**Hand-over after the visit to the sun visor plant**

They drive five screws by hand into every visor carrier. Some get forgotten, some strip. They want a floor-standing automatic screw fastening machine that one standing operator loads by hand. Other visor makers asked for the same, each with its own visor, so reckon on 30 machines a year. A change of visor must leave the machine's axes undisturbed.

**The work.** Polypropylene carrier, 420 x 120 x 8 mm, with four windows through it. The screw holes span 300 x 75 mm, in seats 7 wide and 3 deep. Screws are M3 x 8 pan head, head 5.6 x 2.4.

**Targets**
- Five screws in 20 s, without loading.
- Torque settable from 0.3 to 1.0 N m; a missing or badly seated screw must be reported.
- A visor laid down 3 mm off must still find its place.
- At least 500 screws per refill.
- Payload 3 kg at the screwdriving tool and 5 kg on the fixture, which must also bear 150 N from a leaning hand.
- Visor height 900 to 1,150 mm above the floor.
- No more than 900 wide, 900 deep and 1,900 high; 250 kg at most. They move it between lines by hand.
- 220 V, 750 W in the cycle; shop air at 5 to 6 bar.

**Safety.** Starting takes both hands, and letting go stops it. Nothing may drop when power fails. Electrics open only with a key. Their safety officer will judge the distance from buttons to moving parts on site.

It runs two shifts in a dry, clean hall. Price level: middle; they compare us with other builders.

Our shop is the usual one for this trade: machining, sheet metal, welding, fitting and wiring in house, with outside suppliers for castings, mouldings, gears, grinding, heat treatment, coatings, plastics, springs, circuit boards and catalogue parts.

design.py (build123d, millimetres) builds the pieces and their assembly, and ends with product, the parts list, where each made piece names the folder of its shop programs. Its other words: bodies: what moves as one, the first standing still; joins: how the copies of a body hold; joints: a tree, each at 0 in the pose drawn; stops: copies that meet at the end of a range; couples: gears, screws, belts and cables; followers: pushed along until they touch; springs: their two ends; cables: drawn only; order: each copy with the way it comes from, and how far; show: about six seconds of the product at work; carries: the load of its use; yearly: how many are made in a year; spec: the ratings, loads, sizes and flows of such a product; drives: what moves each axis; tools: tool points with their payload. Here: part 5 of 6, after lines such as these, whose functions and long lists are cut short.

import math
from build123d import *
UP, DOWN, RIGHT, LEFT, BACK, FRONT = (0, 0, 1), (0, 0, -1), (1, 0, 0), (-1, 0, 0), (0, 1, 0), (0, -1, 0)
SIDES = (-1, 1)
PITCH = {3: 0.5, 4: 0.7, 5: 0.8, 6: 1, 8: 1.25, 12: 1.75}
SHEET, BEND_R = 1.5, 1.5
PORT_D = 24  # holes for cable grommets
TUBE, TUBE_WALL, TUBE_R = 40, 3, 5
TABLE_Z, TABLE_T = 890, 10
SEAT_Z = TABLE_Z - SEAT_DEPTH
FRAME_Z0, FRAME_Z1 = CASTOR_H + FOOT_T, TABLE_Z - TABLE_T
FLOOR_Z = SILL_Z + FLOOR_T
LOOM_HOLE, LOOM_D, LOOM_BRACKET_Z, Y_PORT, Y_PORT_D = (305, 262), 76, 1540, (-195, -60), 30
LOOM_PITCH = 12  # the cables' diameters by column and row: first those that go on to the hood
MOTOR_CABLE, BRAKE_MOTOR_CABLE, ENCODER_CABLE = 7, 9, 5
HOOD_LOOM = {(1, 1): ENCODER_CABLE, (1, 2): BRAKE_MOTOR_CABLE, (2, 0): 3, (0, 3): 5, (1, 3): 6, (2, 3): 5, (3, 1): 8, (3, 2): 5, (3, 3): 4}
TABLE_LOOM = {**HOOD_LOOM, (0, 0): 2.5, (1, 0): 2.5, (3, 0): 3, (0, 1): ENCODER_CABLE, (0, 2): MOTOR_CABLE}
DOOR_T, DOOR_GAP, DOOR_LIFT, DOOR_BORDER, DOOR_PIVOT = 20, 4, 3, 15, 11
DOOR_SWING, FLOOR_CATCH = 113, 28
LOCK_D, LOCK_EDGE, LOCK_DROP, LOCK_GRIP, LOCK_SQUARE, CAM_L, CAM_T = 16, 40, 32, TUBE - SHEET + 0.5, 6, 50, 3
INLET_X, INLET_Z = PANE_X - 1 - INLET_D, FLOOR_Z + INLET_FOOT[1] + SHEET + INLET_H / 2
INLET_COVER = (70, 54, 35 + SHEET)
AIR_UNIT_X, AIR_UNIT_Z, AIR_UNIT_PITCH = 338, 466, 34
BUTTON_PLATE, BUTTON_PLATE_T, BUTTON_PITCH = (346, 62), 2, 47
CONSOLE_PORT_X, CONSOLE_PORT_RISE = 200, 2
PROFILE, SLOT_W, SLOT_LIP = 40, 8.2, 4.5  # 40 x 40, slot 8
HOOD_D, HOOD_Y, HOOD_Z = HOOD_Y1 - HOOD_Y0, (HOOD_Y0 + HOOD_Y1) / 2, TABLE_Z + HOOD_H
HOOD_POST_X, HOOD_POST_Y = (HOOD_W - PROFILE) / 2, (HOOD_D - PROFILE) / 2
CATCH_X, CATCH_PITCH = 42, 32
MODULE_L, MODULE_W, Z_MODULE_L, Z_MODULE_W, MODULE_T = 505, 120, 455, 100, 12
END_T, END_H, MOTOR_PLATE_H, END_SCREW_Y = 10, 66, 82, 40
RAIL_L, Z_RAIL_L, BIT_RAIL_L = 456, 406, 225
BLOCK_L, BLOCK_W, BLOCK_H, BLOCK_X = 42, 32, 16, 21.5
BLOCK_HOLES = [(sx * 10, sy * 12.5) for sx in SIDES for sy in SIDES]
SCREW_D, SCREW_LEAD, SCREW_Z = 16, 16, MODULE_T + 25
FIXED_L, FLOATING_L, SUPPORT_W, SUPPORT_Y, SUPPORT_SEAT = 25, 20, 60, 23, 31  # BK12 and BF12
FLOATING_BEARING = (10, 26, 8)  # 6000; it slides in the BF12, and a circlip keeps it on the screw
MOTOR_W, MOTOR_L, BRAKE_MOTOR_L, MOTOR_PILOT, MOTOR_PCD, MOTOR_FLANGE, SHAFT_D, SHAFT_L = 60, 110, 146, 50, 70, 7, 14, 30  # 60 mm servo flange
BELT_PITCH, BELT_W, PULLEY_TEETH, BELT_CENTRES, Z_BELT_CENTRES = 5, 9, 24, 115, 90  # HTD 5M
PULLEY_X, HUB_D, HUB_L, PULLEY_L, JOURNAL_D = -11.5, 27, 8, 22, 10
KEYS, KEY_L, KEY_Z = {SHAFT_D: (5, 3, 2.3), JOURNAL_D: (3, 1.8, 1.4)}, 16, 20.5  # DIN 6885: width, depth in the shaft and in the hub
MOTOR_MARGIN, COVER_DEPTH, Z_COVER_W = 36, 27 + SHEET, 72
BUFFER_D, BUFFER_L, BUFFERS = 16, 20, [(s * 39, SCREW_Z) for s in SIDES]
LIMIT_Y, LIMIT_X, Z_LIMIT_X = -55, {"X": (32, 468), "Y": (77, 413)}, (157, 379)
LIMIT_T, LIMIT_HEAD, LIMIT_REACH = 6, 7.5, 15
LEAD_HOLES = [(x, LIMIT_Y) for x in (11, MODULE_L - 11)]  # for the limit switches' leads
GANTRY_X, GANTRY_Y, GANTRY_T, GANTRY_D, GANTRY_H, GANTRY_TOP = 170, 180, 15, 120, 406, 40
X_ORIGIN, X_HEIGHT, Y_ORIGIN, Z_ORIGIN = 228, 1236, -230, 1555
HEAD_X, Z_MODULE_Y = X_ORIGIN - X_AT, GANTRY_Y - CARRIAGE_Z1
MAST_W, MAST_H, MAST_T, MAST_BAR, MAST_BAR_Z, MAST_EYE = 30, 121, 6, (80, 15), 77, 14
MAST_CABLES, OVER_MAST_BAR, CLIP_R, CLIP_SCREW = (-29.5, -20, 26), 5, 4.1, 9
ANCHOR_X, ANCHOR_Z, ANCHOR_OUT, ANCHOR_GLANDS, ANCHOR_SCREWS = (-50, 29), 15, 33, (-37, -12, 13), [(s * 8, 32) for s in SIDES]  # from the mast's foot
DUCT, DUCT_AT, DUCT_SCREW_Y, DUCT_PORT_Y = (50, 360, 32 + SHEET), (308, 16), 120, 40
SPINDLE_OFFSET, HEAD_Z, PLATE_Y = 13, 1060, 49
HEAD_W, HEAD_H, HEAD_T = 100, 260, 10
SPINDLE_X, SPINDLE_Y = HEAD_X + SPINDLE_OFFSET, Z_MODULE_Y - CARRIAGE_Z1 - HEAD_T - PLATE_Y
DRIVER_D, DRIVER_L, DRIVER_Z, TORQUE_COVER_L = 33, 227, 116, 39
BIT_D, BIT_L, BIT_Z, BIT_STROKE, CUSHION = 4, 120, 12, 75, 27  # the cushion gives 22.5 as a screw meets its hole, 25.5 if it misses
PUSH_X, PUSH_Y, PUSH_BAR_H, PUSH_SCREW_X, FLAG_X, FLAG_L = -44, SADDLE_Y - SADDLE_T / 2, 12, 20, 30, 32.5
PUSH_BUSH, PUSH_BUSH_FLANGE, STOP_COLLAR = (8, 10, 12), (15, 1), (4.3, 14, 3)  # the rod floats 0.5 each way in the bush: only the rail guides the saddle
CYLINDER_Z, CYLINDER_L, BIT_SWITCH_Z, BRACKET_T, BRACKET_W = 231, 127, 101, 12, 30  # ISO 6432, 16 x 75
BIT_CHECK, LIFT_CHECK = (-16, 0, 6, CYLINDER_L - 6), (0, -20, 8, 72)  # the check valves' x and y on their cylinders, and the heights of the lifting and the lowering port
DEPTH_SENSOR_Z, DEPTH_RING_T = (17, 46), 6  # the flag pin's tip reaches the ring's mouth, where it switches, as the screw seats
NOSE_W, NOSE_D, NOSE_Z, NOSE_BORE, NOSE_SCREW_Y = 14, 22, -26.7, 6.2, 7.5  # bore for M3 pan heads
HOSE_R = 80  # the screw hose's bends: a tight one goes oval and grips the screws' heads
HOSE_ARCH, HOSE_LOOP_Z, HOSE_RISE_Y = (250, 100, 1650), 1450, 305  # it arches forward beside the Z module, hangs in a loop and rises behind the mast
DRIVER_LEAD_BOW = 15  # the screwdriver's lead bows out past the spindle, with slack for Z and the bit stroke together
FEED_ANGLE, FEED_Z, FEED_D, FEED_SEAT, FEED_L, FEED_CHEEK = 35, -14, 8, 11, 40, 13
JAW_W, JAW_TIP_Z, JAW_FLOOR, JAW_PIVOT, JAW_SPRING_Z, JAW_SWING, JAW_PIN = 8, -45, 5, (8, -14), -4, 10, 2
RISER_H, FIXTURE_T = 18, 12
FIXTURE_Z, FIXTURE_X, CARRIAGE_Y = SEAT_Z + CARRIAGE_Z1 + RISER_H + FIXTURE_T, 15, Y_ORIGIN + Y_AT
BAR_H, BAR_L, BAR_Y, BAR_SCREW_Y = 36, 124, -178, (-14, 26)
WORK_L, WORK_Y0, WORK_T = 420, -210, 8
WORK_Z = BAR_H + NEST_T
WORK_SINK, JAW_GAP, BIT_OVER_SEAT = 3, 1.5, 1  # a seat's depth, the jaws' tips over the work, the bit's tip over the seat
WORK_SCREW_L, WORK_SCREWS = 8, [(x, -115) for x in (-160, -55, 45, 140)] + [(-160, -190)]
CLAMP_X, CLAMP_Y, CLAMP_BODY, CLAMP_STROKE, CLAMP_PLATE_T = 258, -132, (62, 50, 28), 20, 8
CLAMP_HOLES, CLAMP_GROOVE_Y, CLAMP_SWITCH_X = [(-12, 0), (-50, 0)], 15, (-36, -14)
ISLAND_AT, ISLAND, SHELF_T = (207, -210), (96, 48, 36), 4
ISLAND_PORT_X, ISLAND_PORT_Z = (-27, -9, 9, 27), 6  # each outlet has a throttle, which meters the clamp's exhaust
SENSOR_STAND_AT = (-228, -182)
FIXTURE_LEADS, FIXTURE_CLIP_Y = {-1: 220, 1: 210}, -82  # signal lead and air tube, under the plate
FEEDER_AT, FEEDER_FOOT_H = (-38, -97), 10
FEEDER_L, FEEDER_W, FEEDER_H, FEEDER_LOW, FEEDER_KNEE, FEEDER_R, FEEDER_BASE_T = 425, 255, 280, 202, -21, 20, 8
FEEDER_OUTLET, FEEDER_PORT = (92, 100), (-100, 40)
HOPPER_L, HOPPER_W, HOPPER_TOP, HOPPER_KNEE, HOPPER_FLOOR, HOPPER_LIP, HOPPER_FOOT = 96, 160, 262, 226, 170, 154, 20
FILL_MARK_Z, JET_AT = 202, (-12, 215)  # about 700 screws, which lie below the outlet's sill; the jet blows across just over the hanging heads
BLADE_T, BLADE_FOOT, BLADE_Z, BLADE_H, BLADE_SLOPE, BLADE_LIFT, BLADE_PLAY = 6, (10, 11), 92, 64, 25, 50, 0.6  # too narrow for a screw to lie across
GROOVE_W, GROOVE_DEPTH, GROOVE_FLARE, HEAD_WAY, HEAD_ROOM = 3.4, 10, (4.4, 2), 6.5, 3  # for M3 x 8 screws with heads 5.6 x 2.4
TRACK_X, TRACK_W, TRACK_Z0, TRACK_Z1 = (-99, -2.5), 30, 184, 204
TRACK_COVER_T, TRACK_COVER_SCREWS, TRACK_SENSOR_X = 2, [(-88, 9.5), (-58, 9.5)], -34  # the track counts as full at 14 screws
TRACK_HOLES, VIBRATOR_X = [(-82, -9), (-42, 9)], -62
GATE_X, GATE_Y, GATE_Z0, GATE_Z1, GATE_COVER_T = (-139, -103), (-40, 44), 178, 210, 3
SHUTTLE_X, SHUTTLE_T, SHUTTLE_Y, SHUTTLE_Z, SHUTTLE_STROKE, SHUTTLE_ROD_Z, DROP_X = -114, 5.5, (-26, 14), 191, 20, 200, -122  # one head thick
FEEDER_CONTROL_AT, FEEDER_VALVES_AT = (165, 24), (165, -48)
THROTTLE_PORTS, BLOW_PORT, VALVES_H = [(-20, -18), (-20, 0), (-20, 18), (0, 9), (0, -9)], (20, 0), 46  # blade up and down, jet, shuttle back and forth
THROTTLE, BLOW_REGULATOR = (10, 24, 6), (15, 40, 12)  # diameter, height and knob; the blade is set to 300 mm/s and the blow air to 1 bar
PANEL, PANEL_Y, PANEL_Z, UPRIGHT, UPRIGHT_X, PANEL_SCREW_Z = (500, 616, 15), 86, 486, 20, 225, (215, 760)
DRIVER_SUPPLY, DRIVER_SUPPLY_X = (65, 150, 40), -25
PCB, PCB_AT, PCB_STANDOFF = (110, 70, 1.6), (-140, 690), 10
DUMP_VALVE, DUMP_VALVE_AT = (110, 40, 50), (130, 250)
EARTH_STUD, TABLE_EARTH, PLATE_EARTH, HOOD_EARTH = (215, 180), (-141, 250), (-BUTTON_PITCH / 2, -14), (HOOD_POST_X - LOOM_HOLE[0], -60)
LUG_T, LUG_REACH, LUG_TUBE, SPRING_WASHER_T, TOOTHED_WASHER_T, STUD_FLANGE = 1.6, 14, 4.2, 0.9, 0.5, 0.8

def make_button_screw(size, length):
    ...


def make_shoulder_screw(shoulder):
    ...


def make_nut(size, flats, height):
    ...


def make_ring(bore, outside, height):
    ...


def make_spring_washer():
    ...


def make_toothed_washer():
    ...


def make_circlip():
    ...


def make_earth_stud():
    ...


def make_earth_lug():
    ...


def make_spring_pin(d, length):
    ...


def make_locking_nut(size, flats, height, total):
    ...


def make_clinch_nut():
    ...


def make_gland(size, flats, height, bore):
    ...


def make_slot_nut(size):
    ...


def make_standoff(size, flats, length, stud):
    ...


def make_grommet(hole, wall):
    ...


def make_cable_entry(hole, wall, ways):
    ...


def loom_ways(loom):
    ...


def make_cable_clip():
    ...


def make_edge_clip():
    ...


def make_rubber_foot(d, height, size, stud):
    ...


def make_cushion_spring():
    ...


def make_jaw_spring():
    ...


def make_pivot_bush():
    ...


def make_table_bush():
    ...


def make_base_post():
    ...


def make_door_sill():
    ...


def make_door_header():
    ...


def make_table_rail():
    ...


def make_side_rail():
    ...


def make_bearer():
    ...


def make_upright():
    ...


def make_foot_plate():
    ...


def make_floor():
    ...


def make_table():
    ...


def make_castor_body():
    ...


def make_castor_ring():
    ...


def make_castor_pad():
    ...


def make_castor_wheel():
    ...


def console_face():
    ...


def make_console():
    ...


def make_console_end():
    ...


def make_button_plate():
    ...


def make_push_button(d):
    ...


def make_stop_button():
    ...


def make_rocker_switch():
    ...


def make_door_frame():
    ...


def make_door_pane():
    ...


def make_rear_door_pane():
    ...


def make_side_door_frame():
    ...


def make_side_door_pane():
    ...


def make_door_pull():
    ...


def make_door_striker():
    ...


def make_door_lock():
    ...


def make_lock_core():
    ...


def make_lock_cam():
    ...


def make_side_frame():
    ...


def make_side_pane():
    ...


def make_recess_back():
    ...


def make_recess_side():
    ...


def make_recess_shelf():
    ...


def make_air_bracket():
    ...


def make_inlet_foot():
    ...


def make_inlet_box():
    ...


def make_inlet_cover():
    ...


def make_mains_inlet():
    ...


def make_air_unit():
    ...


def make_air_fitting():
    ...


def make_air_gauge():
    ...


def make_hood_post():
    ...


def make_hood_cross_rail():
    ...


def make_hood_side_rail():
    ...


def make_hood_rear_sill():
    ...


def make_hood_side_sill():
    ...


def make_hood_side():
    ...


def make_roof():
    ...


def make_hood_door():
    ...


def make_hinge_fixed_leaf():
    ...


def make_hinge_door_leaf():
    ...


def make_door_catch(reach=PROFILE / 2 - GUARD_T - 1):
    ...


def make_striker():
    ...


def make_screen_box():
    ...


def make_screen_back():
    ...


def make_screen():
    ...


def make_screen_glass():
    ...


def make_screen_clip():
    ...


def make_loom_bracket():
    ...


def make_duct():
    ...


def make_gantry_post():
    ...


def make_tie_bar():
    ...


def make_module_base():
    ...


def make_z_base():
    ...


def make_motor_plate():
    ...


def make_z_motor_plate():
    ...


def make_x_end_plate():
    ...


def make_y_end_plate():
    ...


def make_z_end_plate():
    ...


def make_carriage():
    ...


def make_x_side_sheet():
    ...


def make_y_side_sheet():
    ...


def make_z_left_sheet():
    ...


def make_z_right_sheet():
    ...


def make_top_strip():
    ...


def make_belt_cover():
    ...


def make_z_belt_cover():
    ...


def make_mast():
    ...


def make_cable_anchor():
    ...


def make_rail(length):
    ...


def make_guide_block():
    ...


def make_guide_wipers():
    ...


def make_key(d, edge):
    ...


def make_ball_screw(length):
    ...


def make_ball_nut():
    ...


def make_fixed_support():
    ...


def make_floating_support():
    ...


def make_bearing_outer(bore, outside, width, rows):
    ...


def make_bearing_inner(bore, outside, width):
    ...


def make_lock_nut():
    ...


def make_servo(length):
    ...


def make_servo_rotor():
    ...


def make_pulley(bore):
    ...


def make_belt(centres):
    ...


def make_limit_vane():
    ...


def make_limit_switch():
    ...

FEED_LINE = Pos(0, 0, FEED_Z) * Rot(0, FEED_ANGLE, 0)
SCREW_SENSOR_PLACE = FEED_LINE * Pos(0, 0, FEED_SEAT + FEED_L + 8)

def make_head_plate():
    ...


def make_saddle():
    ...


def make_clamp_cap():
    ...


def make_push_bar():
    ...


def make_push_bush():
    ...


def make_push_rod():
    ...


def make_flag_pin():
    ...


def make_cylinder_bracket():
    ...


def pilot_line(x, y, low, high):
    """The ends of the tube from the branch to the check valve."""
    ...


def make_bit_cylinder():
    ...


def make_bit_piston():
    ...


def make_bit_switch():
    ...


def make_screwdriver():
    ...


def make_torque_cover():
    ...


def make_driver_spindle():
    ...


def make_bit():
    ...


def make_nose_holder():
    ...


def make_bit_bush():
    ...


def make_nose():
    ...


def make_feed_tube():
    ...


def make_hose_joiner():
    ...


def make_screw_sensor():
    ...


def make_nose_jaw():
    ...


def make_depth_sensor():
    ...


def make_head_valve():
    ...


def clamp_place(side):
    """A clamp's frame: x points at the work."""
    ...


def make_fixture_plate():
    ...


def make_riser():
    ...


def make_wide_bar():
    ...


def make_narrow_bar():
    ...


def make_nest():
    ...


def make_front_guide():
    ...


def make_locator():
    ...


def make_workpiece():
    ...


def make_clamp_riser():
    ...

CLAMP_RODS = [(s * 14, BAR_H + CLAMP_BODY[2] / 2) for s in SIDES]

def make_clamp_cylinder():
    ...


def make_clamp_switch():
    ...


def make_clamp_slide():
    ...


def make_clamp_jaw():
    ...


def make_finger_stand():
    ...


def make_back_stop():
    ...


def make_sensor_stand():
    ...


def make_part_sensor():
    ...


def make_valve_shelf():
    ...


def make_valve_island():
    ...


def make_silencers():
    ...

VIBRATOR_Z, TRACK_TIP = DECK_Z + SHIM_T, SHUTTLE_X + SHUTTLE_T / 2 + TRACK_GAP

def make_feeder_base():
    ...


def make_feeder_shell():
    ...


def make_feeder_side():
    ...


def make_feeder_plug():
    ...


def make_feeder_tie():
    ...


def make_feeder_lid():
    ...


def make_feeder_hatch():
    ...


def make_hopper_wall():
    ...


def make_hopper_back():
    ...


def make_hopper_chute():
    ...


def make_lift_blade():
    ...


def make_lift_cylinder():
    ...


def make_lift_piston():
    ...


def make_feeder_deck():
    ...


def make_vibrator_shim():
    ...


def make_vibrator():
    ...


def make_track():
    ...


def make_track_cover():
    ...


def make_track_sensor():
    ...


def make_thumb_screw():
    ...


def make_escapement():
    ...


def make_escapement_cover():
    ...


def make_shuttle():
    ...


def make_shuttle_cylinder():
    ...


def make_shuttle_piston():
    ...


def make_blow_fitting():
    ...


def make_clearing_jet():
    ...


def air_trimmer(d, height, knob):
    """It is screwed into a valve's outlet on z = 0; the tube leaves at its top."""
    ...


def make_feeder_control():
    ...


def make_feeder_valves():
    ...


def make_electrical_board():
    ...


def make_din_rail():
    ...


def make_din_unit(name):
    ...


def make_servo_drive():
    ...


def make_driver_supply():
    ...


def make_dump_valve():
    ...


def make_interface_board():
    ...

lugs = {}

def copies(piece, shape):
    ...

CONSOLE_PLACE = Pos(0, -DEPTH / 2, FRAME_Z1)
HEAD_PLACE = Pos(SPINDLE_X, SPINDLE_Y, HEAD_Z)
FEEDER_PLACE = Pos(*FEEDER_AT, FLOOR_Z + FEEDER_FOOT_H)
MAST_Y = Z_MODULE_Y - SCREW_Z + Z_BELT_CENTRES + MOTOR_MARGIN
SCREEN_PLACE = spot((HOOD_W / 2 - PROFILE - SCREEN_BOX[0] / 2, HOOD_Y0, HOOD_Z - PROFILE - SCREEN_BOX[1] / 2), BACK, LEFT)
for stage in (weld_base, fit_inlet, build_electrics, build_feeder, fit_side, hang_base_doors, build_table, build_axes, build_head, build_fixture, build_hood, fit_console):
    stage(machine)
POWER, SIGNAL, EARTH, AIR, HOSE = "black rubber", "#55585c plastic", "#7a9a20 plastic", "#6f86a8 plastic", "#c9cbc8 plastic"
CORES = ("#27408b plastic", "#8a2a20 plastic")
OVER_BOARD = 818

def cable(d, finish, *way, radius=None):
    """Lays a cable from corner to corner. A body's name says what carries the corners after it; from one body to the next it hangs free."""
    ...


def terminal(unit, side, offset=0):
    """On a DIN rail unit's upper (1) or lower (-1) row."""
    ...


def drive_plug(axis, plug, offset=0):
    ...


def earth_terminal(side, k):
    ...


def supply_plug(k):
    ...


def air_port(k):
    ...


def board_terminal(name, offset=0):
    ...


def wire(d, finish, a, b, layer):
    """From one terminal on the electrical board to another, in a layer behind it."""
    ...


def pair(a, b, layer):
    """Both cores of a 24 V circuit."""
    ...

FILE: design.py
def loom(source, column, row, top):
    """From a terminal up through the table's grommet to the height top."""
    x, y, z = LOOM_HOLE[0] + (column - 1.5) * LOOM_PITCH, LOOM_HOLE[1] + (row - 1.5) * LOOM_PITCH, 840 - 11 * column
    return [source, (source[0], y, source[2]), (source[0], y, z), (x, y, z), (x, y, top)]


def forward(source, layer, x, z=OVER_BOARD):
    """From a terminal up to where it can run forward over the electrical board."""
    return [source, (source[0], layer, source[2]), (source[0], layer, z), (x, layer, z)]


def head_loop(rise, x):
    """Over the loom bracket, and in a hanging loop to the mast, where it rises at x."""
    x0, y, top = rise[-1]
    return [*rise, (x0 - 62, y, top), (x0 - 62, y, top - 160), "X carriage", (x, y, top - 160)]


def anchored(rise, gland, low):
    """By a hanging loop to a gland behind the mast, and down through it to the height low."""
    x, at = HEAD_X - 66, (HEAD_X + ANCHOR_GLANDS[gland], MAST_Y + MAST_T + ANCHOR_OUT)
    return [*head_loop(rise, x), (x, rise[-1][1], 1628), (*at, 1628), (*at, low)]


def in_feeder(*points):
    return [tuple((FEEDER_PLACE * Pos(*p)).position) for p in points]


def lay_earth():
    """A green and yellow lead of 2.5 mm2 from a terminal of the earth bar to each part."""
    bar, z = earth_terminal(-1, 0), FLOOR_Z + 25
    cable(3, EARTH, (INLET_X - 15, -4, INLET_Z), (283, -4, INLET_Z), (275, 60, z), (275, 212, z), (bar[0], 212, z), (bar[0], 212, bar[2]), bar)
    bar, (_, y, z) = earth_terminal(-1, 1), lugs["floor"][1]
    cable(3, EARTH, bar, (bar[0], y, bar[2]), (bar[0], y, z), lugs["floor"][1])
    for k, (end, layer) in enumerate(((terminal("Mains filter", -1), 178), (terminal("Control supply", -1, -10), 214), (terminal("Terminal row", -1, 18), 184)), 2):
        wire(3, EARTH, earth_terminal(-1, k), end, layer)
    for k, axis in enumerate("XYZ"):
        wire(3, EARTH, earth_terminal(1, 4 + k), drive_plug(axis, "earth"), 246 - 3 * k)
    wire(3, EARTH, earth_terminal(1, 3), (DRIVER_SUPPLY_X - 5, *supply_plug(-1)[1:]), 178)
    bar, (x, _, z) = earth_terminal(1, 0), lugs["table"][1]
    cable(3, EARTH, bar, (x, 200, bar[2]), (x, 200, z), lugs["table"][1])
    x, y, z = lugs["hood"][1]
    cable(3, EARTH, *loom(earth_terminal(-1, 5), 3, 0, z - 90), (x, y, z - 30), (x, y, z))
    x, y, z = lugs["Z module"][1]
    cable(3, EARTH, *anchored(loom(earth_terminal(1, 2), 2, 0, 1620), 0, z - 36), (x, y, z - 36), (x, y, z))


def lay_board():
    breaker = terminal("Breaker", -1)
    cable(6, POWER, (INLET_X - 15, 4, INLET_Z), (296, 4, INLET_Z), (290, 60, FLOOR_Z + 6), (290, 225, FLOOR_Z + 6), (breaker[0], 225, FLOOR_Z + 6), (breaker[0], 225, breaker[2]), breaker)
    wire(6, POWER, terminal("Mains filter", -1, -10), terminal("Contactor", -1, 10), 190)
    wire(5, POWER, terminal("Mains filter", -1, 10), terminal("Control supply", -1, 10), 205)
    pair(terminal("Control supply", 1, 10), terminal("Terminal row", 1, 18), 195)
    pair(terminal("Terminal row", -1, -18), terminal("PLC", -1, 65), 210)
    pair(terminal("Terminal row", -1, -6), terminal("Safety relay", -1, 5), 216)
    pair(terminal("Terminal row", 1, -18), board_terminal("supply", 2), 208)
    pair(terminal("Safety relay", -1, -5), terminal("Contactor", 1, -16), 205)
    pair(terminal("Safety relay", -1, -9), terminal("Contactor", -1, -16), 211)  # the mirror contact
    pair(terminal("Safety relay", -1), air_port(-2), 224)
    wire(4, SIGNAL, terminal("Safety relay", -1, -13), terminal("PLC", -1, 50), 200)
    wire(4, SIGNAL, terminal("PLC", -1, 30), (air_port(-2)[0], PANEL_Y + DUMP_VALVE[2], DUMP_VALVE_AT[1] + 13), 190)
    wire(5, POWER, terminal("Contactor", 1, -9), supply_plug(-1), 232)
    wire(5, SIGNAL, terminal("PLC", 1, -65), board_terminal("inputs", -4), 185)
    wire(2, CORES[1], terminal("Safety relay", 1, -18), board_terminal("supply", -3.5), 202)  # the valves' safe 24 V
    wire(3, SIGNAL, terminal("Safety relay", 1, -15), (DRIVER_SUPPLY_X + 5, *supply_plug(0)[1:]), 214)  # the screwdriver's enable
    for k, axis in enumerate("ZYX"):
        wire(5, POWER, terminal("Contactor", 1, 8 * k), drive_plug(axis, "mains"), 250 + 6 * k)
        wire(4, SIGNAL, terminal("PLC", 1, 65 - 7 * k), drive_plug(axis, "control"), 290 + 5 * k)
        wire(4, SIGNAL, terminal("Safety relay", 1, 9 + 4 * k), drive_plug(axis, "safety"), 272 + 5 * k)
    wire(3, SIGNAL, board_terminal("inputs", 6), drive_plug("Z", "control", 6), 242)  # Z's limit switches
    pair(terminal("Safety relay", -1, -17), terminal("Brake relay", 1, 2), 220)
    pair(terminal("Brake relay", 1, -2), drive_plug("Z", "control", -8), 266)
    pair(terminal("Brake relay", -1), drive_plug("Z", "motor", -8), 284)


def lay_axes():
    for plug, d, row, back in (("encoder", ENCODER_CABLE, 1, 12), ("motor", MOTOR_CABLE, 2, 38)):
        x, z = X_ORIGIN - MOTOR_L + back, X_HEIGHT - BELT_CENTRES - MOTOR_W / 2 - 4
        rise, behind = loom(drive_plug("X", plug), 0, row, 980), 336 - 11 * row
        cable(d, POWER, *rise, (rise[-1][0] - 30, behind, z), (x, behind, z), (x, GANTRY_Y - SCREW_Z + 8, z))
        x, y, z = Y_PORT[0] + 12 - 8 * row, Y_ORIGIN + MOTOR_L - back, SEAT_Z + SCREW_Z
        cable(d, POWER, *forward(drive_plug("Y", plug), 272 + 8 * row, x), (x, Y_PORT[1], OVER_BOARD), (x, Y_PORT[1], z), (x, y, z), (-BELT_CENTRES - MOTOR_W / 2 - 6, y, z))
        rise, z = loom(drive_plug("Z", plug), 1, row, 1620), Z_ORIGIN - BRAKE_MOTOR_L + back
        cable(HOOD_LOOM[1, row], POWER, *anchored(rise, row, z), (HEAD_X, MAST_Y, z))
    for k, (along, across) in enumerate(LEAD_HOLES):
        x, y, z, tail = X_ORIGIN - along, GANTRY_Y - MODULE_T - 5, X_HEIGHT - across, 6 * SIDES[k]
        rise, behind = loom(drive_plug("X", "control", 6 + 4 * k), k, 0, 1120), 310 + 5 * k
        cable(2.5, SIGNAL, *rise, (rise[-1][0] - 30, behind, 1215), (x, behind, 1215), (x, GANTRY_Y + 14, z), (x, y, z), (X_ORIGIN - LIMIT_X["X"][k] - tail, y, z))
        x, y, z = -across, Y_ORIGIN + along, SEAT_Z + MODULE_T + 5
        cable(2.5, SIGNAL, *forward(drive_plug("Y", "control", 6 + 4 * k), 242 - 3 * k, x, OVER_BOARD + 8 * k), (x, y, OVER_BOARD + 8 * k), (x, y, z), (x, Y_ORIGIN + LIMIT_X["Y"][k] + tail, z))
    side = HEAD_X - Z_MODULE_W / 2 - SHEET - LIMIT_T
    for k, along in enumerate(Z_LIMIT_X):
        y = Z_MODULE_Y - 16 - 5 * k
        cable(2.5, SIGNAL, "X carriage", (side, y, Z_ORIGIN - along), (side - 10, y, Z_ORIGIN - along), (side - 10, y, Z_ORIGIN - 60), (side, 118 - 8 * k, Z_ORIGIN - 20), (side, 118 - 8 * k, Z_ORIGIN + 6))


def lay_head():
    over_bar, eye, valve_x, valve_top = Z_ORIGIN + MAST_BAR_Z + MAST_BAR[1] / 2 + OVER_MAST_BAR, Z_ORIGIN + MAST_H - MAST_W / 2, HEAD_X - Z_MODULE_W / 2 - 9, Z_ORIGIN + END_T + 18
    for d, finish, source, column, x, y in ((5, SIGNAL, board_terminal("head"), 0, HEAD_X + MAST_CABLES[0], 170), (6, AIR, air_port(0), 1, HEAD_X + MAST_CABLES[1], 148)):
        rise = loom(source, column, 3, 1620)
        cable(d, finish, *head_loop(rise, x), (x, rise[-1][1], over_bar), (x, y + 15, over_bar), (valve_x, y, valve_top + 24), (valve_x, y, valve_top))
    rise, x, plug = loom(supply_plug(1), 2, 3, 1620), HEAD_X + MAST_CABLES[2], HEAD_Z + DRIVER_Z + DRIVER_L + 30
    cable(5, POWER, *head_loop(rise, x), (x, rise[-1][1], over_bar), (x, 150, over_bar), (SPINDLE_X, 90, over_bar), (SPINDLE_X, SPINDLE_Y - DRIVER_LEAD_BOW, over_bar), "saddle", (SPINDLE_X, SPINDLE_Y, plug + 10), (SPINDLE_X, SPINDLE_Y, plug))
    wire(4, SIGNAL, terminal("PLC", 1, 40), supply_plug(0), 200)
    for k, z in enumerate((HEAD_Z + CYLINDER_Z + CYLINDER_L - 6, HEAD_Z + CYLINDER_Z + 6)):
        x, y, port = valve_x - 24 - 5 * k, SPINDLE_Y + PUSH_Y, SPINDLE_X + PUSH_X - 15
        cable(4, AIR, "X carriage", (valve_x - 9, 152 + 14 * k, valve_top - 8), (x, 152 + 14 * k, valve_top - 8), (x, 110, valve_top + 30), (x, 80, valve_top + 30), "head", (x + 14, y, 1440), (x + 14, y, z), (port, y, z))
    cable(4, AIR, "head", *[tuple((HEAD_PLACE * Pos(PUSH_X, PUSH_Y, CYLINDER_Z) * Pos(*p)).position) for p in pilot_line(*BIT_CHECK)])
    x, y, z = SPINDLE_X + FLAG_X + 16.5, SPINDLE_Y + PUSH_Y + 12, HEAD_Z + DEPTH_SENSOR_Z[1] - 8
    ring, reed = tuple((HEAD_PLACE * SCREW_SENSOR_PLACE * Pos(0, 7, 8)).position), (SPINDLE_X + PUSH_X, y, HEAD_Z + CYLINDER_Z + BIT_SWITCH_Z + 10)
    leads = (
        [(x - 10, y, z), (x, y, z), (x, y, HEAD_Z + HEAD_H)],
        [ring, (ring[0], y - 4, ring[2]), (x, y - 4, ring[2] + 14), (x, y - 4, HEAD_Z + HEAD_H)],
        [reed, (*reed[:2], reed[2] + 40)],
    )
    for k, lead in enumerate(leads):  # depth ring, screw sensor and reed switch, to the head valve's junction
        x, y, z = lead[-1][0], 136 - 4 * k, 1606 + 3 * k
        cable(2.5, SIGNAL, "head", *lead, "X carriage", (x, 80, z), (x, y, z), (valve_x, y, z), (valve_x, y, valve_top))

    x, y = LOOM_HOLE[0] + 1.5 * LOOM_PITCH, LOOM_HOLE[1] - LOOM_PITCH / 2
    inside = in_feeder((DROP_X, SHUTTLE_STROKE, GATE_Z0 + 9 - FEED_L), (DROP_X, SHUTTLE_STROKE, 107), (DROP_X, 68, 59), (-74, 102, 25), (20, 102, 25), (140, *FEEDER_OUTLET), (306, *FEEDER_OUTLET))
    nose = [tuple((HEAD_PLACE * FEED_LINE * Pos(0, 0, FEED_SEAT + FEED_L + out)).position) for out in (60, 0)]
    rise = [*inside, (inside[-1][0], 160, inside[-1][2]), (215, 230, 420), (215, 236, 700), (x, y, 800), (x, y, HOSE_ARCH[2])]
    loop = [HOSE_ARCH, (*HOSE_ARCH[:2], HOSE_LOOP_Z), "X carriage", (HEAD_X, HOSE_RISE_Y, HOSE_LOOP_Z), (HEAD_X, HOSE_RISE_Y, eye)]
    cable(FEED_D, HOSE, *rise, *loop, (HEAD_X, 140, eye), (185, 50, eye), (205, 5, eye - 60), "head", (*nose[0][:2], HEAD_Z + HEAD_H), *nose, radius=HOSE_R)


def lay_fixture():
    port, (ix, iy), z = DUCT_AT[1] + DUCT_PORT_Y, ISLAND_AT, FIXTURE_Z + SHELF_T + ISLAND_PORT_Z
    for d, finish, source, s in ((5, SIGNAL, board_terminal("clamps"), -1), (6, AIR, air_port(-1), 1)):
        x, low, under = DUCT_AT[0] + 4 * s, TABLE_Z + 66, FIXTURE_Z - FIXTURE_T - CLIP_R - 0.1
        cable(d, finish, *forward(source, 300 + 4 * s, x), (x, port, OVER_BOARD), (x, port, low), (x, port + 40, low), "fixture", (FIXTURE_LEADS[s], 20, under), (FIXTURE_LEADS[s], -105, under), (300, -150 - 6 * s, low), (300, iy - 8 * s, low), (300, iy - 8 * s, z), (ix + ISLAND[0] / 2, iy - 8 * s, z))
    for k, (s, (across, height)) in enumerate((s, rod) for s in SIDES for rod in CLAMP_RODS):
        x, y, end = ix + ISLAND_PORT_X[k], -100 + 6 * (k % 2), FIXTURE_X + s * (CLAMP_X + CLAMP_BODY[0] + 14)
        out = end + s * (15 + 5 * (k % 2))
        cable(4, AIR, "fixture", (x, iy + ISLAND[1] / 2 + THROTTLE[1] - 6, z), (x, y, z), (out, y, z), (out, CLAMP_Y - across, FIXTURE_Z + height), (end, CLAMP_Y - across, FIXTURE_Z + height))
    (x, y), top = SENSOR_STAND_AT, FIXTURE_Z + WORK_Z + WORK_T / 2
    cable(2.5, SIGNAL, "fixture", (x - 12, y, top), (x - 28, y, top), (x - 28, y + 16, z), (x - 6, y + 16, z), (x - 6, -88, z), (ix - 36, -88, z), (ix - 36, iy + ISLAND[1] / 2, z))
    for s in SIDES:  # each clamp's reed switch
        top, tail = BAR_H + CLAMP_BODY[2] - 2, -CLAMP_BODY[0] - 18
        lead = [tuple((Pos(0, 0, FIXTURE_Z) * clamp_place(s) * Pos(x, CLAMP_GROOVE_Y, top)).position) for x in (CLAMP_SWITCH_X[0], tail)]
        x, end = lead[1][0], ix + 40 + 3 * s
        cable(2.5, SIGNAL, "fixture", *lead, (x, -84, lead[1][2]), (x, -84, z), (end, -84, z), (end, iy + ISLAND[1] / 2, z))


def lay_controls():
    """Each control has two twin-core cables: one for each channel of the stop and start buttons, else one for the contact or buzzer and one for the lamp."""

    def behind(x, y, *depths):
        return [tuple((CONSOLE_PLACE * console_face() * Pos(x, y, BUTTON_PLATE_T - depth)).position) for depth in depths]

    inputs = {-3: ("Safety relay", -10), -2: ("PLC", -20), 0: ("PLC", -28), 1: ("PLC", -36), 2: ("Safety relay", -4), 3: ("Safety relay", 2)}
    twins = [(3, SIGNAL, terminal(unit, 1, offset + 1.5 * s), behind(place * BUTTON_PITCH + 3.5 * s, 0, 50, 30)) for place, (unit, offset) in inputs.items() for s in SIDES]
    earth = (3, EARTH, earth_terminal(1, 1), behind(PLATE_EARTH[0], PLATE_EARTH[1] + LUG_REACH + 12, 50) + lugs["button plate"])
    mains = [(6, POWER, terminal(unit, 1), behind(3.5 * s - BUTTON_PITCH, 0, 50, 30)) for s, unit in zip(SIDES, ("Breaker", "Mains filter"))]
    for leads, ring in (([*twins, earth], 8), (mains, 3.1)):  # side by side in the header's hole
        for k, (d, finish, end, back) in enumerate(leads):
            turn = 2 * math.pi * k / len(leads)
            x, z = CONSOLE_PORT_X + ring * math.cos(turn), FRAME_Z1 - 1.5 * TUBE + CONSOLE_PORT_RISE + ring * math.sin(turn)
            cable(d, finish, *forward(end, 244 + 2 * ring + d * k, x, z), (x, back[0][1], z), *back)
    y, z = HOOD_Y + HOOD_POST_Y, HOOD_Z - PROFILE - 11
    rise = loom(terminal("Safety relay", -1, 13), 3, 3, z)
    cable(4, SIGNAL, *rise, (rise[-1][0], y, z), (CATCH_X + 10, y, z))
    cable(4, SIGNAL, (CATCH_X - 10, y, z), (10 - CATCH_X, y, z))
    rise, (x, y, z) = loom(terminal("PLC", 1, -8), 3, 2, 1655), (SCREEN_PLACE * Pos(-85, -50, 30)).position
    cable(5, SIGNAL, *rise, (342, 200, 1655), (342, -150, 1655), (x, -170, z), (x, y, z))


def lay_feeder():
    (vx, vy), (cx, cy), t = FEEDER_VALVES_AT, FEEDER_CONTROL_AT, FEEDER_BASE_T
    supply = air_port(2)
    cable(8, AIR, (AIR_UNIT_X, 24, AIR_UNIT_Z), (AIR_UNIT_X, 80, AIR_UNIT_Z), (262, 80, AIR_UNIT_Z), (262, 150, AIR_UNIT_Z), (supply[0] + 20, 195, 420), (supply[0], 195, supply[2]), supply)
    for d, finish, source, s in ((5, SIGNAL, board_terminal("feeder", 2.5), -1), (6, AIR, air_port(1), 1)):
        way = in_feeder((250 + 4 * s, FEEDER_PORT[0], FEEDER_PORT[1] + 4 * s), (vx + 20 * s, FEEDER_PORT[0], FEEDER_PORT[1] + 4 * s), (vx + 20 * s, vy - 28, FEEDER_PORT[1] + 4 * s))
        layer, x = 240 - 4 * s, 200 + 4 * s
        cable(d, finish, source, (source[0], layer, source[2]), (source[0], layer, FLOOR_Z + 9), (x, layer, FLOOR_Z + 9), (x, -120, FLOOR_Z + 9), *way)
    *lift, jet, home, forth = [(vx + x, vy + y, t + VALVES_H + THROTTLE[1] - 6) for x, y in THROTTLE_PORTS]
    for k, (z, (x, y, end)) in enumerate(zip((t + 8, t + 72), lift)):
        side, high = 7 * k - 114, 106 + 10 * k
        cable(4, AIR, *in_feeder((HOPPER_L / 2, -24.5, z), (HOPPER_L / 2, side, z), (HOPPER_L / 2, side, high), (x, side, high), (x, y, high), (x, y, end)))
    cable(4, AIR, *in_feeder(*[(HOPPER_L / 2 + px, py, t + pz) for px, py, pz in pilot_line(*LIFT_CHECK)]))
    for k, (port, (x, y, end)) in enumerate(zip((GATE_Y[0] - 5, GATE_Y[0] - 42), (home, forth))):
        cable(4, AIR, *in_feeder((SHUTTLE_X + 7, port, SHUTTLE_ROD_Z), (-70 - 10 * k, port, SHUTTLE_ROD_Z), (-50, -96 - 5 * k, 130), (x, -96 - 5 * k, 130), (x, y, 130 - 12 * k), (x, y, end)))
    cable(4, AIR, *in_feeder((-7, *JET_AT), (-30, *JET_AT), (-30, -92, JET_AT[1]), (-30, -92, 145), (jet[0], -92, 145), (*jet[:2], 145), jet))
    x, y = vx + BLOW_PORT[0], vy + BLOW_PORT[1]
    cable(4, AIR, *in_feeder((GATE_X[1] + 6, SHUTTLE_STROKE, SHUTTLE_ROD_Z), (-60, SHUTTLE_STROKE, SHUTTLE_ROD_Z), (-40, 96, 170), (x, 96, 170), (x, y, 130), (x, y, t + VALVES_H + BLOW_REGULATOR[1] - 6)))
    cable(4, POWER, *in_feeder((VIBRATOR_X, 12, VIBRATOR_Z + 40), (VIBRATOR_X, 50, VIBRATOR_Z + 40), (VIBRATOR_X, 114, 40), (cx, 114, 40), (cx, cy + 28, 40)))
    cable(4, SIGNAL, *in_feeder((cx - 20, cy - 28, t + 32), (cx - 20, vy + 28, t + 32)))
    top = TRACK_Z1 + HEAD_ROOM + 25
    cable(2.5, SIGNAL, *in_feeder((TRACK_SENSOR_X, 0, top), (TRACK_SENSOR_X, 0, top + 14), (TRACK_SENSOR_X, 108, top + 14), (TRACK_SENSOR_X, 108, 150), (cx - 10, 108, 150), (cx - 10, cy + 18, 150), (cx - 10, cy + 18, t + 70)))


for lay in (lay_earth, lay_board, lay_axes, lay_head, lay_fixture, lay_controls, lay_feeder):
    lay()


# ---------------------------------------------------------------- the pieces' list

S235, DC01, STAINLESS, ALLOY, PROFILE_ALLOY, ACETAL = "mild steel S235", "steel DC01", "stainless steel 304", "aluminium 6061-T6", "aluminium 6063-T6", "acetal (POM)"
FRAME_PAINT, COVER_PAINT, FEEDER_PAINT, RAIL_FINISH = "#33332f paint", "#929290 paint", "#7c7c7a paint", "grey steel"
NATURAL, PROFILE_FINISH, BLUE_GREY, GREEN, OLIVE, ORANGE, BLUE = (f"{colour} anodised aluminium" for colour in ("#9a9996", "#454755", "#80839b", "#4a9a4c", "#737d3c", "#b0703c", "#45428a"))
CASTOR = "levelling castor 63 with M12 stem and screw-down pad, 250 kg"
AIR_UNIT = "air filter regulator G1/4 with bracket, 10 bar"
HINGE = "die-cast hinge 54 x 48 for slotted profile"
LOCK = "quarter-turn cabinet lock M16 for a square key, grip 39, with a spring detent at both ends"
TOUCH_PANEL = "7-inch touch panel 800 x 480, 24 V 6 W"
BK12, BF12 = "ball screw support unit BK12 with paired 7001 bearings", "ball screw support unit BF12 with 6000 bearing"
SERVO = "AC servo motor 60 mm, 220 V 400 W, 1.27 N m, 3000 rpm, keyed shaft, with 17-bit encoder"
BRAKE_SERVO = SERVO + " and 24 V spring brake"
BIT_CYLINDER = "round air cylinder 16 x 75 with throttles, pilot-operated check valve with hand release, magnetic piston and 24 V reed sensor, 121 N at 6 bar"
CLAMP_CYLINDER = "twin-rod air cylinder 12 x 25, 136 N at 6 bar"
LIFT_CYLINDER = "compact air cylinder 16 x 50, outside thread M6, with pilot-operated check valve with hand release"
SHUTTLE_CYLINDER = "round air cylinder 6 x 25, 17 N at 6 bar"
SCREWDRIVER = "screwdriver gear motor, brushless, 30 V 60 W, with torque clutch, 0.2 to 1.6 N m, 1000 rpm"
VALVE_ISLAND = "valve island with two 5/2 solenoid air valves and an input module, 24 V 3 W"


def guide_set(length):
    return f"profile rail and carriage miniature 15, standard, {length} long, 4.61 kN"


def ball_screw_set(length):
    return f"ball screw and nut {SCREW_D} x {SCREW_LEAD}, thread {length - 14 - FIXED_L} long, ends machined with a keyway and a ring groove, 7.1 kN"


def male(d, start, way, length, pitch=None):
    return {"male": True, "d": d, "pitch": pitch or PITCH[d], "from": list(start), "to": [p + length * w for p, w in zip(start, way)]}


def female(*thread):
    return {**male(*thread), "male": False}


def pillar_threads(size, length, stud):
    return [male(size, (0, 0, 0), DOWN, stud), female(size, (0, 0, length), DOWN, 2.2 * size)]


def hub_threads(bore):
    return [female(4, (w[0] * r, w[1] * r, HUB_L / 2), w, HUB_D / 2 - r) for w, r in ((RIGHT, bore / 2 + KEYS[bore][2]), (BACK, bore / 2))]

BLOCK_THREADS = [female(3, (x, y, BLOCK_H), DOWN, 4) for x, y in BLOCK_HOLES]
LOCK_THREAD = [male(12, (0, 0, END_T), DOWN, 14, 1)]
BLOW_IN, BLOW_OUT = in_feeder((GATE_X[1] - 5, SHUTTLE_STROKE, SHUTTLE_ROD_Z), (DROP_X, SHUTTLE_STROKE, GATE_Z0 - FEED_L / 2))


def made(folder, material, finish, **more):
    return {"folder": folder, "material": material, "finish": finish, **more}


def bought(name, material, finish, grams, **more):
    return {"bought": name, "material": material, "finish": finish, "grams": grams, **more}


def buffer_pillar(length):
    return bought(f"hexagon standoff M5 x {length}, male and female", "steel", "zinc steel", round(0.42 * length), threads=pillar_threads(5, length, 8))


def drive_screw(x, y, count):
    touch = FIXTURE_Z + WORK_Z + WORK_T + JAW_GAP - HEAD_Z - JAW_TIP_Z
    travel = BIT_Z - JAW_TIP_Z + JAW_GAP + WORK_SINK - BIT_OVER_SEAT
    return [
        {"move": {"X": x - SPINDLE_X, "Y": SPINDLE_Y - y, "shuttle": SHUTTLE_STROKE, "blade": BLADE_LIFT}, "seconds": 0.6},
        {"move": {"Z": touch, "shuttle": 0, "blade": 0}, "seconds": 0.3},
        {"move": {"bit stroke": BIT_STROKE, "cushion": BIT_STROKE - travel + WORK_SCREW_L, "spindle": 2160 * count - 1200}, "seconds": 0.3},
        {"move": {"cushion": BIT_STROKE - travel, "spindle": 2160 * count}, "seconds": 0.3},
        {"move": {"bit stroke": 0, "cushion": 0, "Z": 90}, "seconds": 0.3},
    ]


if __name__ == "__main__":
    assembly = Compound(children=[
        *copies("Base post", make_base_post()),  # Base post
        *copies("Door sill", make_door_sill()),  # Door sill
        *copies("Door header", make_door_header()),  # Door header
        *copies("Table rail", make_table_rail()),  # Table rail
        *copies("Side rail", make_side_rail()),  # Side rail
        *copies("Bearer", make_bearer()),  # Bearer
        *copies("Upright", make_upright()),  # Upright
        *copies("Foot plate", make_foot_plate()),  # Foot plate
        *copies("Pivot bush", make_pivot_bush()),  # Pivot bush
        *copies("Table bush", make_table_bush()),  # Table bush
        *copies("Floor", make_floor()),  # Floor
        *copies("Side frame", make_side_frame()),  # Side frame
        *copies("Console", make_console()),  # Console
        *copies("Console end", make_console_end()),  # Console end
        *copies("Button plate", make_button_plate()),  # Button plate
        *copies("Table", make_table()),  # Table
        *copies("Door frame", make_door_frame()),  # Door frame
        *copies("Door pane", make_door_pane()),  # Door pane
        *copies("Rear door pane", make_rear_door_pane()),  # Rear door pane
        *copies("Door striker", make_door_striker()),  # Door striker
        *copies("Side door frame", make_side_door_frame()),  # Side door frame
        *copies("Side door pane", make_side_door_pane()),  # Side door pane
        *copies("Side pane", make_side_pane()),  # Side pane
        *copies("Recess back", make_recess_back()),  # Recess back
        *copies("Recess side", make_recess_side()),  # Recess side
        *copies("Recess shelf", make_recess_shelf()),  # Recess shelf
        *copies("Inlet box", make_inlet_box()),  # Inlet box
        *copies("Inlet foot", make_inlet_foot()),  # Inlet foot
        *copies("Inlet cover", make_inlet_cover()),  # Inlet cover
        *copies("Air bracket", make_air_bracket()),  # Air bracket
        *copies("Hood post", make_hood_post()),  # Hood post
        *copies("Hood cross rail", make_hood_cross_rail()),  # Hood cross rail
        *copies("Hood side rail", make_hood_side_rail()),  # Hood side rail
        *copies("Hood rear sill", make_hood_rear_sill()),  # Hood rear sill
        *copies("Hood side sill", make_hood_side_sill()),  # Hood side sill
        *copies("Hood left side", make_hood_side()),  # Hood left side
        *copies("Hood right side", make_hood_side()),  # Hood right side
        *copies("Roof", make_roof()),  # Roof
        *copies("Hood door", make_hood_door()),  # Hood door
        *copies("Screen box", make_screen_box()),  # Screen box
        *copies("Screen back", make_screen_back()),  # Screen back
        *copies("Loom bracket", make_loom_bracket()),  # Loom bracket
        *copies("Duct", make_duct()),  # Duct
        *copies("Gantry post", make_gantry_post()),  # Gantry post
        *copies("Tie bar", make_tie_bar()),  # Tie bar
        *copies("Module base", make_module_base()),  # Module base
        *copies("Z base", make_z_base()),  # Z base
        *copies("Module motor plate", make_motor_plate()),  # Module motor plate
        *copies("Z motor plate", make_z_motor_plate()),  # Z motor plate
        *copies("X end plate", make_x_end_plate()),  # X end plate
        *copies("Y end plate", make_y_end_plate()),  # Y end plate
        *copies("Z end plate", make_z_end_plate()),  # Z end plate
        *copies("Carriage", make_carriage()),  # Carriage
        *copies("Limit vane", make_limit_vane()),  # Limit vane
        *copies("X side sheet", make_x_side_sheet()),  # X side sheet
        *copies("Y side sheet", make_y_side_sheet()),  # Y side sheet
        *copies("Z left sheet", make_z_left_sheet()),  # Z left sheet
        *copies("Z right sheet", make_z_right_sheet()),  # Z right sheet
        *copies("Top strip", make_top_strip()),  # Top strip
        *copies("Module belt cover", make_belt_cover()),  # Module belt cover
        *copies("Z belt cover", make_z_belt_cover()),  # Z belt cover
        *copies("Mast", make_mast()),  # Mast
        *copies("Cable anchor", make_cable_anchor()),  # Cable anchor
        *copies("Head plate", make_head_plate()),  # Head plate
        *copies("Saddle", make_saddle()),  # Saddle
        *copies("Clamp cap", make_clamp_cap()),  # Clamp cap
        *copies("Push bar", make_push_bar()),  # Push bar
        *copies("Push rod", make_push_rod()),  # Push rod
        *copies("Flag pin", make_flag_pin()),  # Flag pin
        *copies("Cushion spring", make_cushion_spring()),  # Cushion spring
        *copies("Cylinder bracket", make_cylinder_bracket()),  # Cylinder bracket
        *copies("Nose holder", make_nose_holder()),  # Nose holder
        *copies("Bit bush", make_bit_bush()),  # Bit bush
        *copies("Nose", make_nose()),  # Nose
        *copies("Feed tube", make_feed_tube()),  # Feed tube
        *copies("Nose jaw", make_nose_jaw()),  # Nose jaw
        *copies("Jaw spring", make_jaw_spring()),  # Jaw spring
        *copies("Fixture plate", make_fixture_plate()),  # Fixture plate
        *copies("Riser", make_riser()),  # Riser
        *copies("Wide bar", make_wide_bar()),  # Wide bar
        *copies("Narrow bar", make_narrow_bar()),  # Narrow bar
        *copies("Nest", make_nest()),  # Nest
        *copies("Front guide", make_front_guide()),  # Front guide
        *copies("Locator", make_locator()),  # Locator
        *copies("Clamp riser", make_clamp_riser()),  # Clamp riser
        *copies("Clamp jaw", make_clamp_jaw()),  # Clamp jaw
        *copies("Finger stand", make_finger_stand()),  # Finger stand
        *copies("Back stop", make_back_stop()),  # Back stop
        *copies("Sensor stand", make_sensor_stand()),  # Sensor stand
        *copies("Valve shelf", make_valve_shelf()),  # Valve shelf
        *copies("Feeder base", make_feeder_base()),  # Feeder base
        *copies("Feeder shell", make_feeder_shell()),  # Feeder shell
        *copies("Feeder side", make_feeder_side()),  # Feeder side
        *copies("Feeder tie", make_feeder_tie()),  # Feeder tie
        *copies("Feeder lid", make_feeder_lid()),  # Feeder lid
        *copies("Feeder hatch", make_feeder_hatch()),  # Feeder hatch
        *copies("Feeder deck", make_feeder_deck()),  # Feeder deck
        *copies("Vibrator shim", make_vibrator_shim()),  # Vibrator shim
        *copies("Hopper wall", make_hopper_wall()),  # Hopper wall
        *copies("Hopper back", make_hopper_back()),  # Hopper back
        *copies("Hopper chute", make_hopper_chute()),  # Hopper chute
        *copies("Lift blade", make_lift_blade()),  # Lift blade
        *copies("Track", make_track()),  # Track
        *copies("Track cover", make_track_cover()),  # Track cover
        *copies("Escapement", make_escapement()),  # Escapement
        *copies("Escapement cover", make_escapement_cover()),  # Escapement cover
        *copies("Shuttle", make_shuttle()),  # Shuttle
        *copies("Electrical board", make_electrical_board()),  # Electrical board
        *copies("Interface board", make_interface_board()),  # Interface board
        *copies("Castor body", make_castor_body()),  # Castor body
        *copies("Castor ring", make_castor_ring()),  # Castor ring
        *copies("Castor pad", make_castor_pad()),  # Castor pad
        *copies("Castor wheel", make_castor_wheel()),  # Castor wheel
        *copies("Mains inlet", make_mains_inlet()),  # Mains inlet
        *copies("Air unit", make_air_unit()),  # Air unit
        *copies("Air fitting", make_air_fitting()),  # Air fitting
        *copies("Earth lug", make_earth_lug()),  # Earth lug
        *copies("Spring washer", make_spring_washer()),  # Spring washer
        *copies("Toothed washer", make_toothed_washer()),  # Toothed washer
        *copies("Earth stud", make_earth_stud()),  # Earth stud
        *copies("Air gauge", make_air_gauge()),  # Air gauge
        *copies("Start button", make_push_button(22)),  # Start button
        *copies("Amber button", make_push_button(22)),  # Amber button
        *copies("Signal lamp", make_push_button(16)),  # Signal lamp
        *copies("Stop button", make_stop_button()),  # Stop button
        *copies("Button nut", make_nut(22, 27, 5)),  # Button nut
        *copies("Lamp nut", make_nut(16, 20, 5)),  # Lamp nut
        *copies("Power switch", make_rocker_switch()),  # Power switch
        *copies("Door pull", make_door_pull()),  # Door pull
        *copies("Door lock", make_door_lock()),  # Door lock
        *copies("Lock core", make_lock_core()),  # Lock core
        *copies("Lock cam", make_lock_cam()),  # Lock cam
        *copies("Door lock nut", make_nut(LOCK_D, 20, 5)),  # Door lock nut
        *copies("Floor catch", make_door_catch(FLOOR_CATCH)),  # Floor catch
        *copies("Pivot washer", make_ring(6.2, 14, DOOR_LIFT)),  # Pivot washer
        *copies("Pivot screw", make_shoulder_screw(6)),  # Pivot screw
        *copies("Lower pivot screw", make_shoulder_screw(5)),  # Lower pivot screw
        *copies("Slot nut", make_slot_nut(5)),  # Slot nut
        *copies("Earth slot nut", make_slot_nut(4)),  # Earth slot nut
        *copies("Hinge fixed leaf", make_hinge_fixed_leaf()),  # Hinge fixed leaf
        *copies("Hinge door leaf", make_hinge_door_leaf()),  # Hinge door leaf
        *copies("Door catch", make_door_catch()),  # Door catch
        *copies("Striker", make_striker()),  # Striker
        *copies("Screen", make_screen()),  # Screen
        *copies("Screen glass", make_screen_glass()),  # Screen glass
        *copies("Screen clip", make_screen_clip()),  # Screen clip
        *copies("Table grommet", make_cable_entry(LOOM_D, TABLE_T, loom_ways(TABLE_LOOM))),  # Table grommet
        *copies("Port grommet", make_grommet(Y_PORT_D, TABLE_T)),  # Port grommet
        *copies("Loom grommet", make_cable_entry(LOOM_D, SHEET, loom_ways(HOOD_LOOM))),  # Loom grommet
        *copies("Twin grommet", make_cable_entry(PORT_D, SHEET, [(-4, 0, 5), (4, 0, 6)])),  # Twin grommet
        *copies("Header grommet", make_grommet(PORT_D, TUBE)),  # Header grommet
        *copies("Cable clip", make_cable_clip()),  # Cable clip
        *copies("Edge clip", make_edge_clip()),  # Edge clip
        *copies("Hose joiner", make_hose_joiner()),  # Hose joiner
        *copies("Jaw pin", make_spring_pin(JAW_PIN, NOSE_W / 2 + FEED_CHEEK)),  # Jaw pin
        *copies("Sheet grommet", make_grommet(PORT_D, SHEET)),  # Sheet grommet
        *copies("Mast grommet", make_grommet(MAST_EYE, MAST_T)),  # Mast grommet
        *copies("Module rail", make_rail(RAIL_L)),  # Module rail
        *copies("Module block", make_guide_block()),  # Module block
        *copies("Module wipers", make_guide_wipers()),  # Module wipers
        *copies("Z rail", make_rail(Z_RAIL_L)),  # Z rail
        *copies("Z block", make_guide_block()),  # Z block
        *copies("Z wipers", make_guide_wipers()),  # Z wipers
        *copies("Bit rail", make_rail(BIT_RAIL_L)),  # Bit rail
        *copies("Bit block", make_guide_block()),  # Bit block
        *copies("Bit wipers", make_guide_wipers()),  # Bit wipers
        *copies("Module ball screw", make_ball_screw(MODULE_L)),  # Module ball screw
        *copies("Module ball nut", make_ball_nut()),  # Module ball nut
        *copies("Z ball screw", make_ball_screw(Z_MODULE_L)),  # Z ball screw
        *copies("Z ball nut", make_ball_nut()),  # Z ball nut
        *copies("Fixed support", make_fixed_support()),  # Fixed support
        *copies("Fixed bearing outer", make_bearing_outer(12, 28, 16, 2)),  # Fixed bearing outer
        *copies("Fixed bearing inner", make_bearing_inner(12, 28, FIXED_L)),  # Fixed bearing inner
        *copies("Lock nut", make_lock_nut()),  # Lock nut
        *copies("Floating support", make_floating_support()),  # Floating support
        *copies("Floating bearing outer", make_bearing_outer(*FLOATING_BEARING, 1)),  # Floating bearing outer
        *copies("Floating bearing inner", make_bearing_inner(*FLOATING_BEARING)),  # Floating bearing inner
        *copies("Shaft circlip", make_circlip()),  # Shaft circlip
        *copies("Servo motor", make_servo(MOTOR_L)),  # Servo motor
        *copies("Servo rotor", make_servo_rotor()),  # Servo rotor
        *copies("Brake servo motor", make_servo(BRAKE_MOTOR_L)),  # Brake servo motor
        *copies("Brake servo rotor", make_servo_rotor()),  # Brake servo rotor
        *copies("Screw pulley", make_pulley(JOURNAL_D)),  # Screw pulley
        *copies("Motor pulley", make_pulley(SHAFT_D)),  # Motor pulley
        *copies("Screw key", make_key(JOURNAL_D, 0.2)),  # Screw key
        *copies("Motor key", make_key(SHAFT_D, 0.3)),  # Motor key
        *copies("Module belt", make_belt(BELT_CENTRES)),  # Module belt
        *copies("Z belt", make_belt(Z_BELT_CENTRES)),  # Z belt
        *copies("Buffer", make_rubber_foot(BUFFER_D, BUFFER_L, 5, 8)),  # Buffer
        *copies("Buffer pillar M5x15", make_standoff(5, 8, 15, 8)),  # Buffer pillar M5x15
        *copies("Buffer pillar M5x20", make_standoff(5, 8, 20, 8)),  # Buffer pillar M5x20
        *copies("Buffer pillar M5x40", make_standoff(5, 8, 40, 8)),  # Buffer pillar M5x40
        *copies("Buffer pillar M5x60", make_standoff(5, 8, 60, 8)),  # Buffer pillar M5x60
        *copies("Buffer pillar M5x75", make_standoff(5, 8, 75, 8)),  # Buffer pillar M5x75
        *copies("Buffer pillar M5x120", make_standoff(5, 8, 120, 8)),  # Buffer pillar M5x120
        *copies("Limit switch", make_limit_switch()),  # Limit switch
        *copies("Cover pillar", make_standoff(4, 7, COVER_DEPTH - SHEET, 8)),  # Cover pillar
        *copies("Duct pillar", make_standoff(4, 7, DUCT[2] - SHEET, 8)),  # Duct pillar
        *copies("Board pillar", make_standoff(3, 5.5, PCB_STANDOFF, 6)),  # Board pillar
        *copies("Inlet pillar", make_nut(3, 5.5, INLET_COVER[2] - SHEET)),  # Inlet pillar
        *copies("Head valve", make_head_valve()),  # Head valve
        *copies("Bit cylinder", make_bit_cylinder()),  # Bit cylinder
        *copies("Bit piston", make_bit_piston()),  # Bit piston
        *copies("Bit switch", make_bit_switch()),  # Bit switch
        *copies("Push bush", make_push_bush()),  # Push bush
        *copies("Stop collar", make_ring(*STOP_COLLAR)),  # Stop collar
        *copies("Cylinder nut", make_nut(16, 22, 5)),  # Cylinder nut
        *copies("Screwdriver", make_screwdriver()),  # Screwdriver
        *copies("Torque cover", make_torque_cover()),  # Torque cover
        *copies("Driver spindle", make_driver_spindle()),  # Driver spindle
        *copies("Bit", make_bit()),  # Bit
        *copies("Depth sensor", make_depth_sensor()),  # Depth sensor
        *copies("Screw sensor", make_screw_sensor()),  # Screw sensor
        *copies("Clamp cylinder", make_clamp_cylinder()),  # Clamp cylinder
        *copies("Clamp slide", make_clamp_slide()),  # Clamp slide
        *copies("Clamp switch", make_clamp_switch()),  # Clamp switch
        *copies("Part sensor", make_part_sensor()),  # Part sensor
        *copies("Valve island", make_valve_island()),  # Valve island
        *copies("Silencers", make_silencers()),  # Silencers
        *copies("Sun visor", make_workpiece()),  # Sun visor
        *copies("Feeder foot", make_rubber_foot(25, FEEDER_FOOT_H, 6, 8)),  # Feeder foot
        *copies("Feeder plug", make_feeder_plug()),  # Feeder plug
        *copies("Lift cylinder", make_lift_cylinder()),  # Lift cylinder
        *copies("Lift piston", make_lift_piston()),  # Lift piston
        *copies("Shuttle cylinder", make_shuttle_cylinder()),  # Shuttle cylinder
        *copies("Shuttle piston", make_shuttle_piston()),  # Shuttle piston
        *copies("Blow fitting", make_blow_fitting()),  # Blow fitting
        *copies("Clearing jet", make_clearing_jet()),  # Clearing jet
        *copies("Throttle", air_trimmer(*THROTTLE)),  # Throttle
        *copies("Blow regulator", air_trimmer(*BLOW_REGULATOR)),  # Blow regulator
        *copies("Track sensor", make_track_sensor()),  # Track sensor
        *copies("Track spacer", make_ring(4.3, 8, HEAD_ROOM)),  # Track spacer
        *copies("Thumb screw", make_thumb_screw()),  # Thumb screw
        *copies("Vibrator", make_vibrator()),  # Vibrator
        *copies("Feeder control", make_feeder_control()),  # Feeder control
        *copies("Feeder valves", make_feeder_valves()),  # Feeder valves
        *copies("DIN rail", make_din_rail()),  # DIN rail
        *copies("PLC", make_din_unit("PLC")),  # PLC
        *copies("Safety relay", make_din_unit("Safety relay")),  # Safety relay
        *copies("Control supply", make_din_unit("Control supply")),  # Control supply
        *copies("Terminal row", make_din_unit("Terminal row")),  # Terminal row
        *copies("Earth bar", make_din_unit("Earth bar")),  # Earth bar
        *copies("Brake relay", make_din_unit("Brake relay")),  # Brake relay
        *copies("Contactor", make_din_unit("Contactor")),  # Contactor
        *copies("Mains filter", make_din_unit("Mains filter")),  # Mains filter
        *copies("Breaker", make_din_unit("Breaker")),  # Breaker
        *copies("Servo drive", make_servo_drive()),  # Servo drive
        *copies("Driver supply", make_driver_supply()),  # Driver supply
        *copies("Dump valve", make_dump_valve()),  # Dump valve
        *copies("Nut M4", make_nut(4, 7, 3.2)),  # Nut M4
        *copies("Nut M5", make_nut(5, 8, 4.7)),  # Nut M5
        *copies("Thin nut M6", make_nut(6, 10, 3)),  # Thin nut M6
        *copies("Washer M4", make_ring(4.3, 9, 0.8)),  # Washer M4
        *copies("Washer M5", make_ring(5.3, 10, 1)),  # Washer M5
        *copies("Thin nut M3", make_nut(3, 5.5, 1.5)),  # Thin nut M3
        *copies("Locking nut M4", make_locking_nut(4, 7, 3.2, 5)),  # Locking nut M4
        *copies("Locking nut M5", make_locking_nut(5, 8, 4.7, 6.2)),  # Locking nut M5
        *copies("Clinch nut M3", make_clinch_nut()),  # Clinch nut M3
        *copies("Gland", make_gland(12, 15, 22, 6.5)),  # Gland
        *copies("Gland nut", make_nut(12, 18, 6)),  # Gland nut
        *copies("Motor gland", make_gland(16, 19, 25, 10)),  # Motor gland
        *copies("Motor gland nut", make_nut(16, 24, 8)),  # Motor gland nut
        *copies("Washer M8", make_ring(8.4, 16, 1.6)),  # Washer M8
        *copies("Button screw M3x6", make_button_screw(3, 6)),  # Button screw M3x6
        *copies("Button screw M3x8", make_button_screw(3, 8)),  # Button screw M3x8
        *copies("Button screw M3x12", make_button_screw(3, 12)),  # Button screw M3x12
        *copies("Button screw M4x8", make_button_screw(4, 8)),  # Button screw M4x8
        *copies("Button screw M4x10", make_button_screw(4, 10)),  # Button screw M4x10
        *copies("Button screw M4x12", make_button_screw(4, 12)),  # Button screw M4x12
        *copies("Button screw M4x16", make_button_screw(4, 16)),  # Button screw M4x16
        *copies("Button screw M4x20", make_button_screw(4, 20)),  # Button screw M4x20
        *copies("Button screw M5x12", make_button_screw(5, 12)),  # Button screw M5x12
        *copies("Button screw M5x16", make_button_screw(5, 16)),  # Button screw M5x16
        *copies("Button screw M5x45", make_button_screw(5, 45)),  # Button screw M5x45
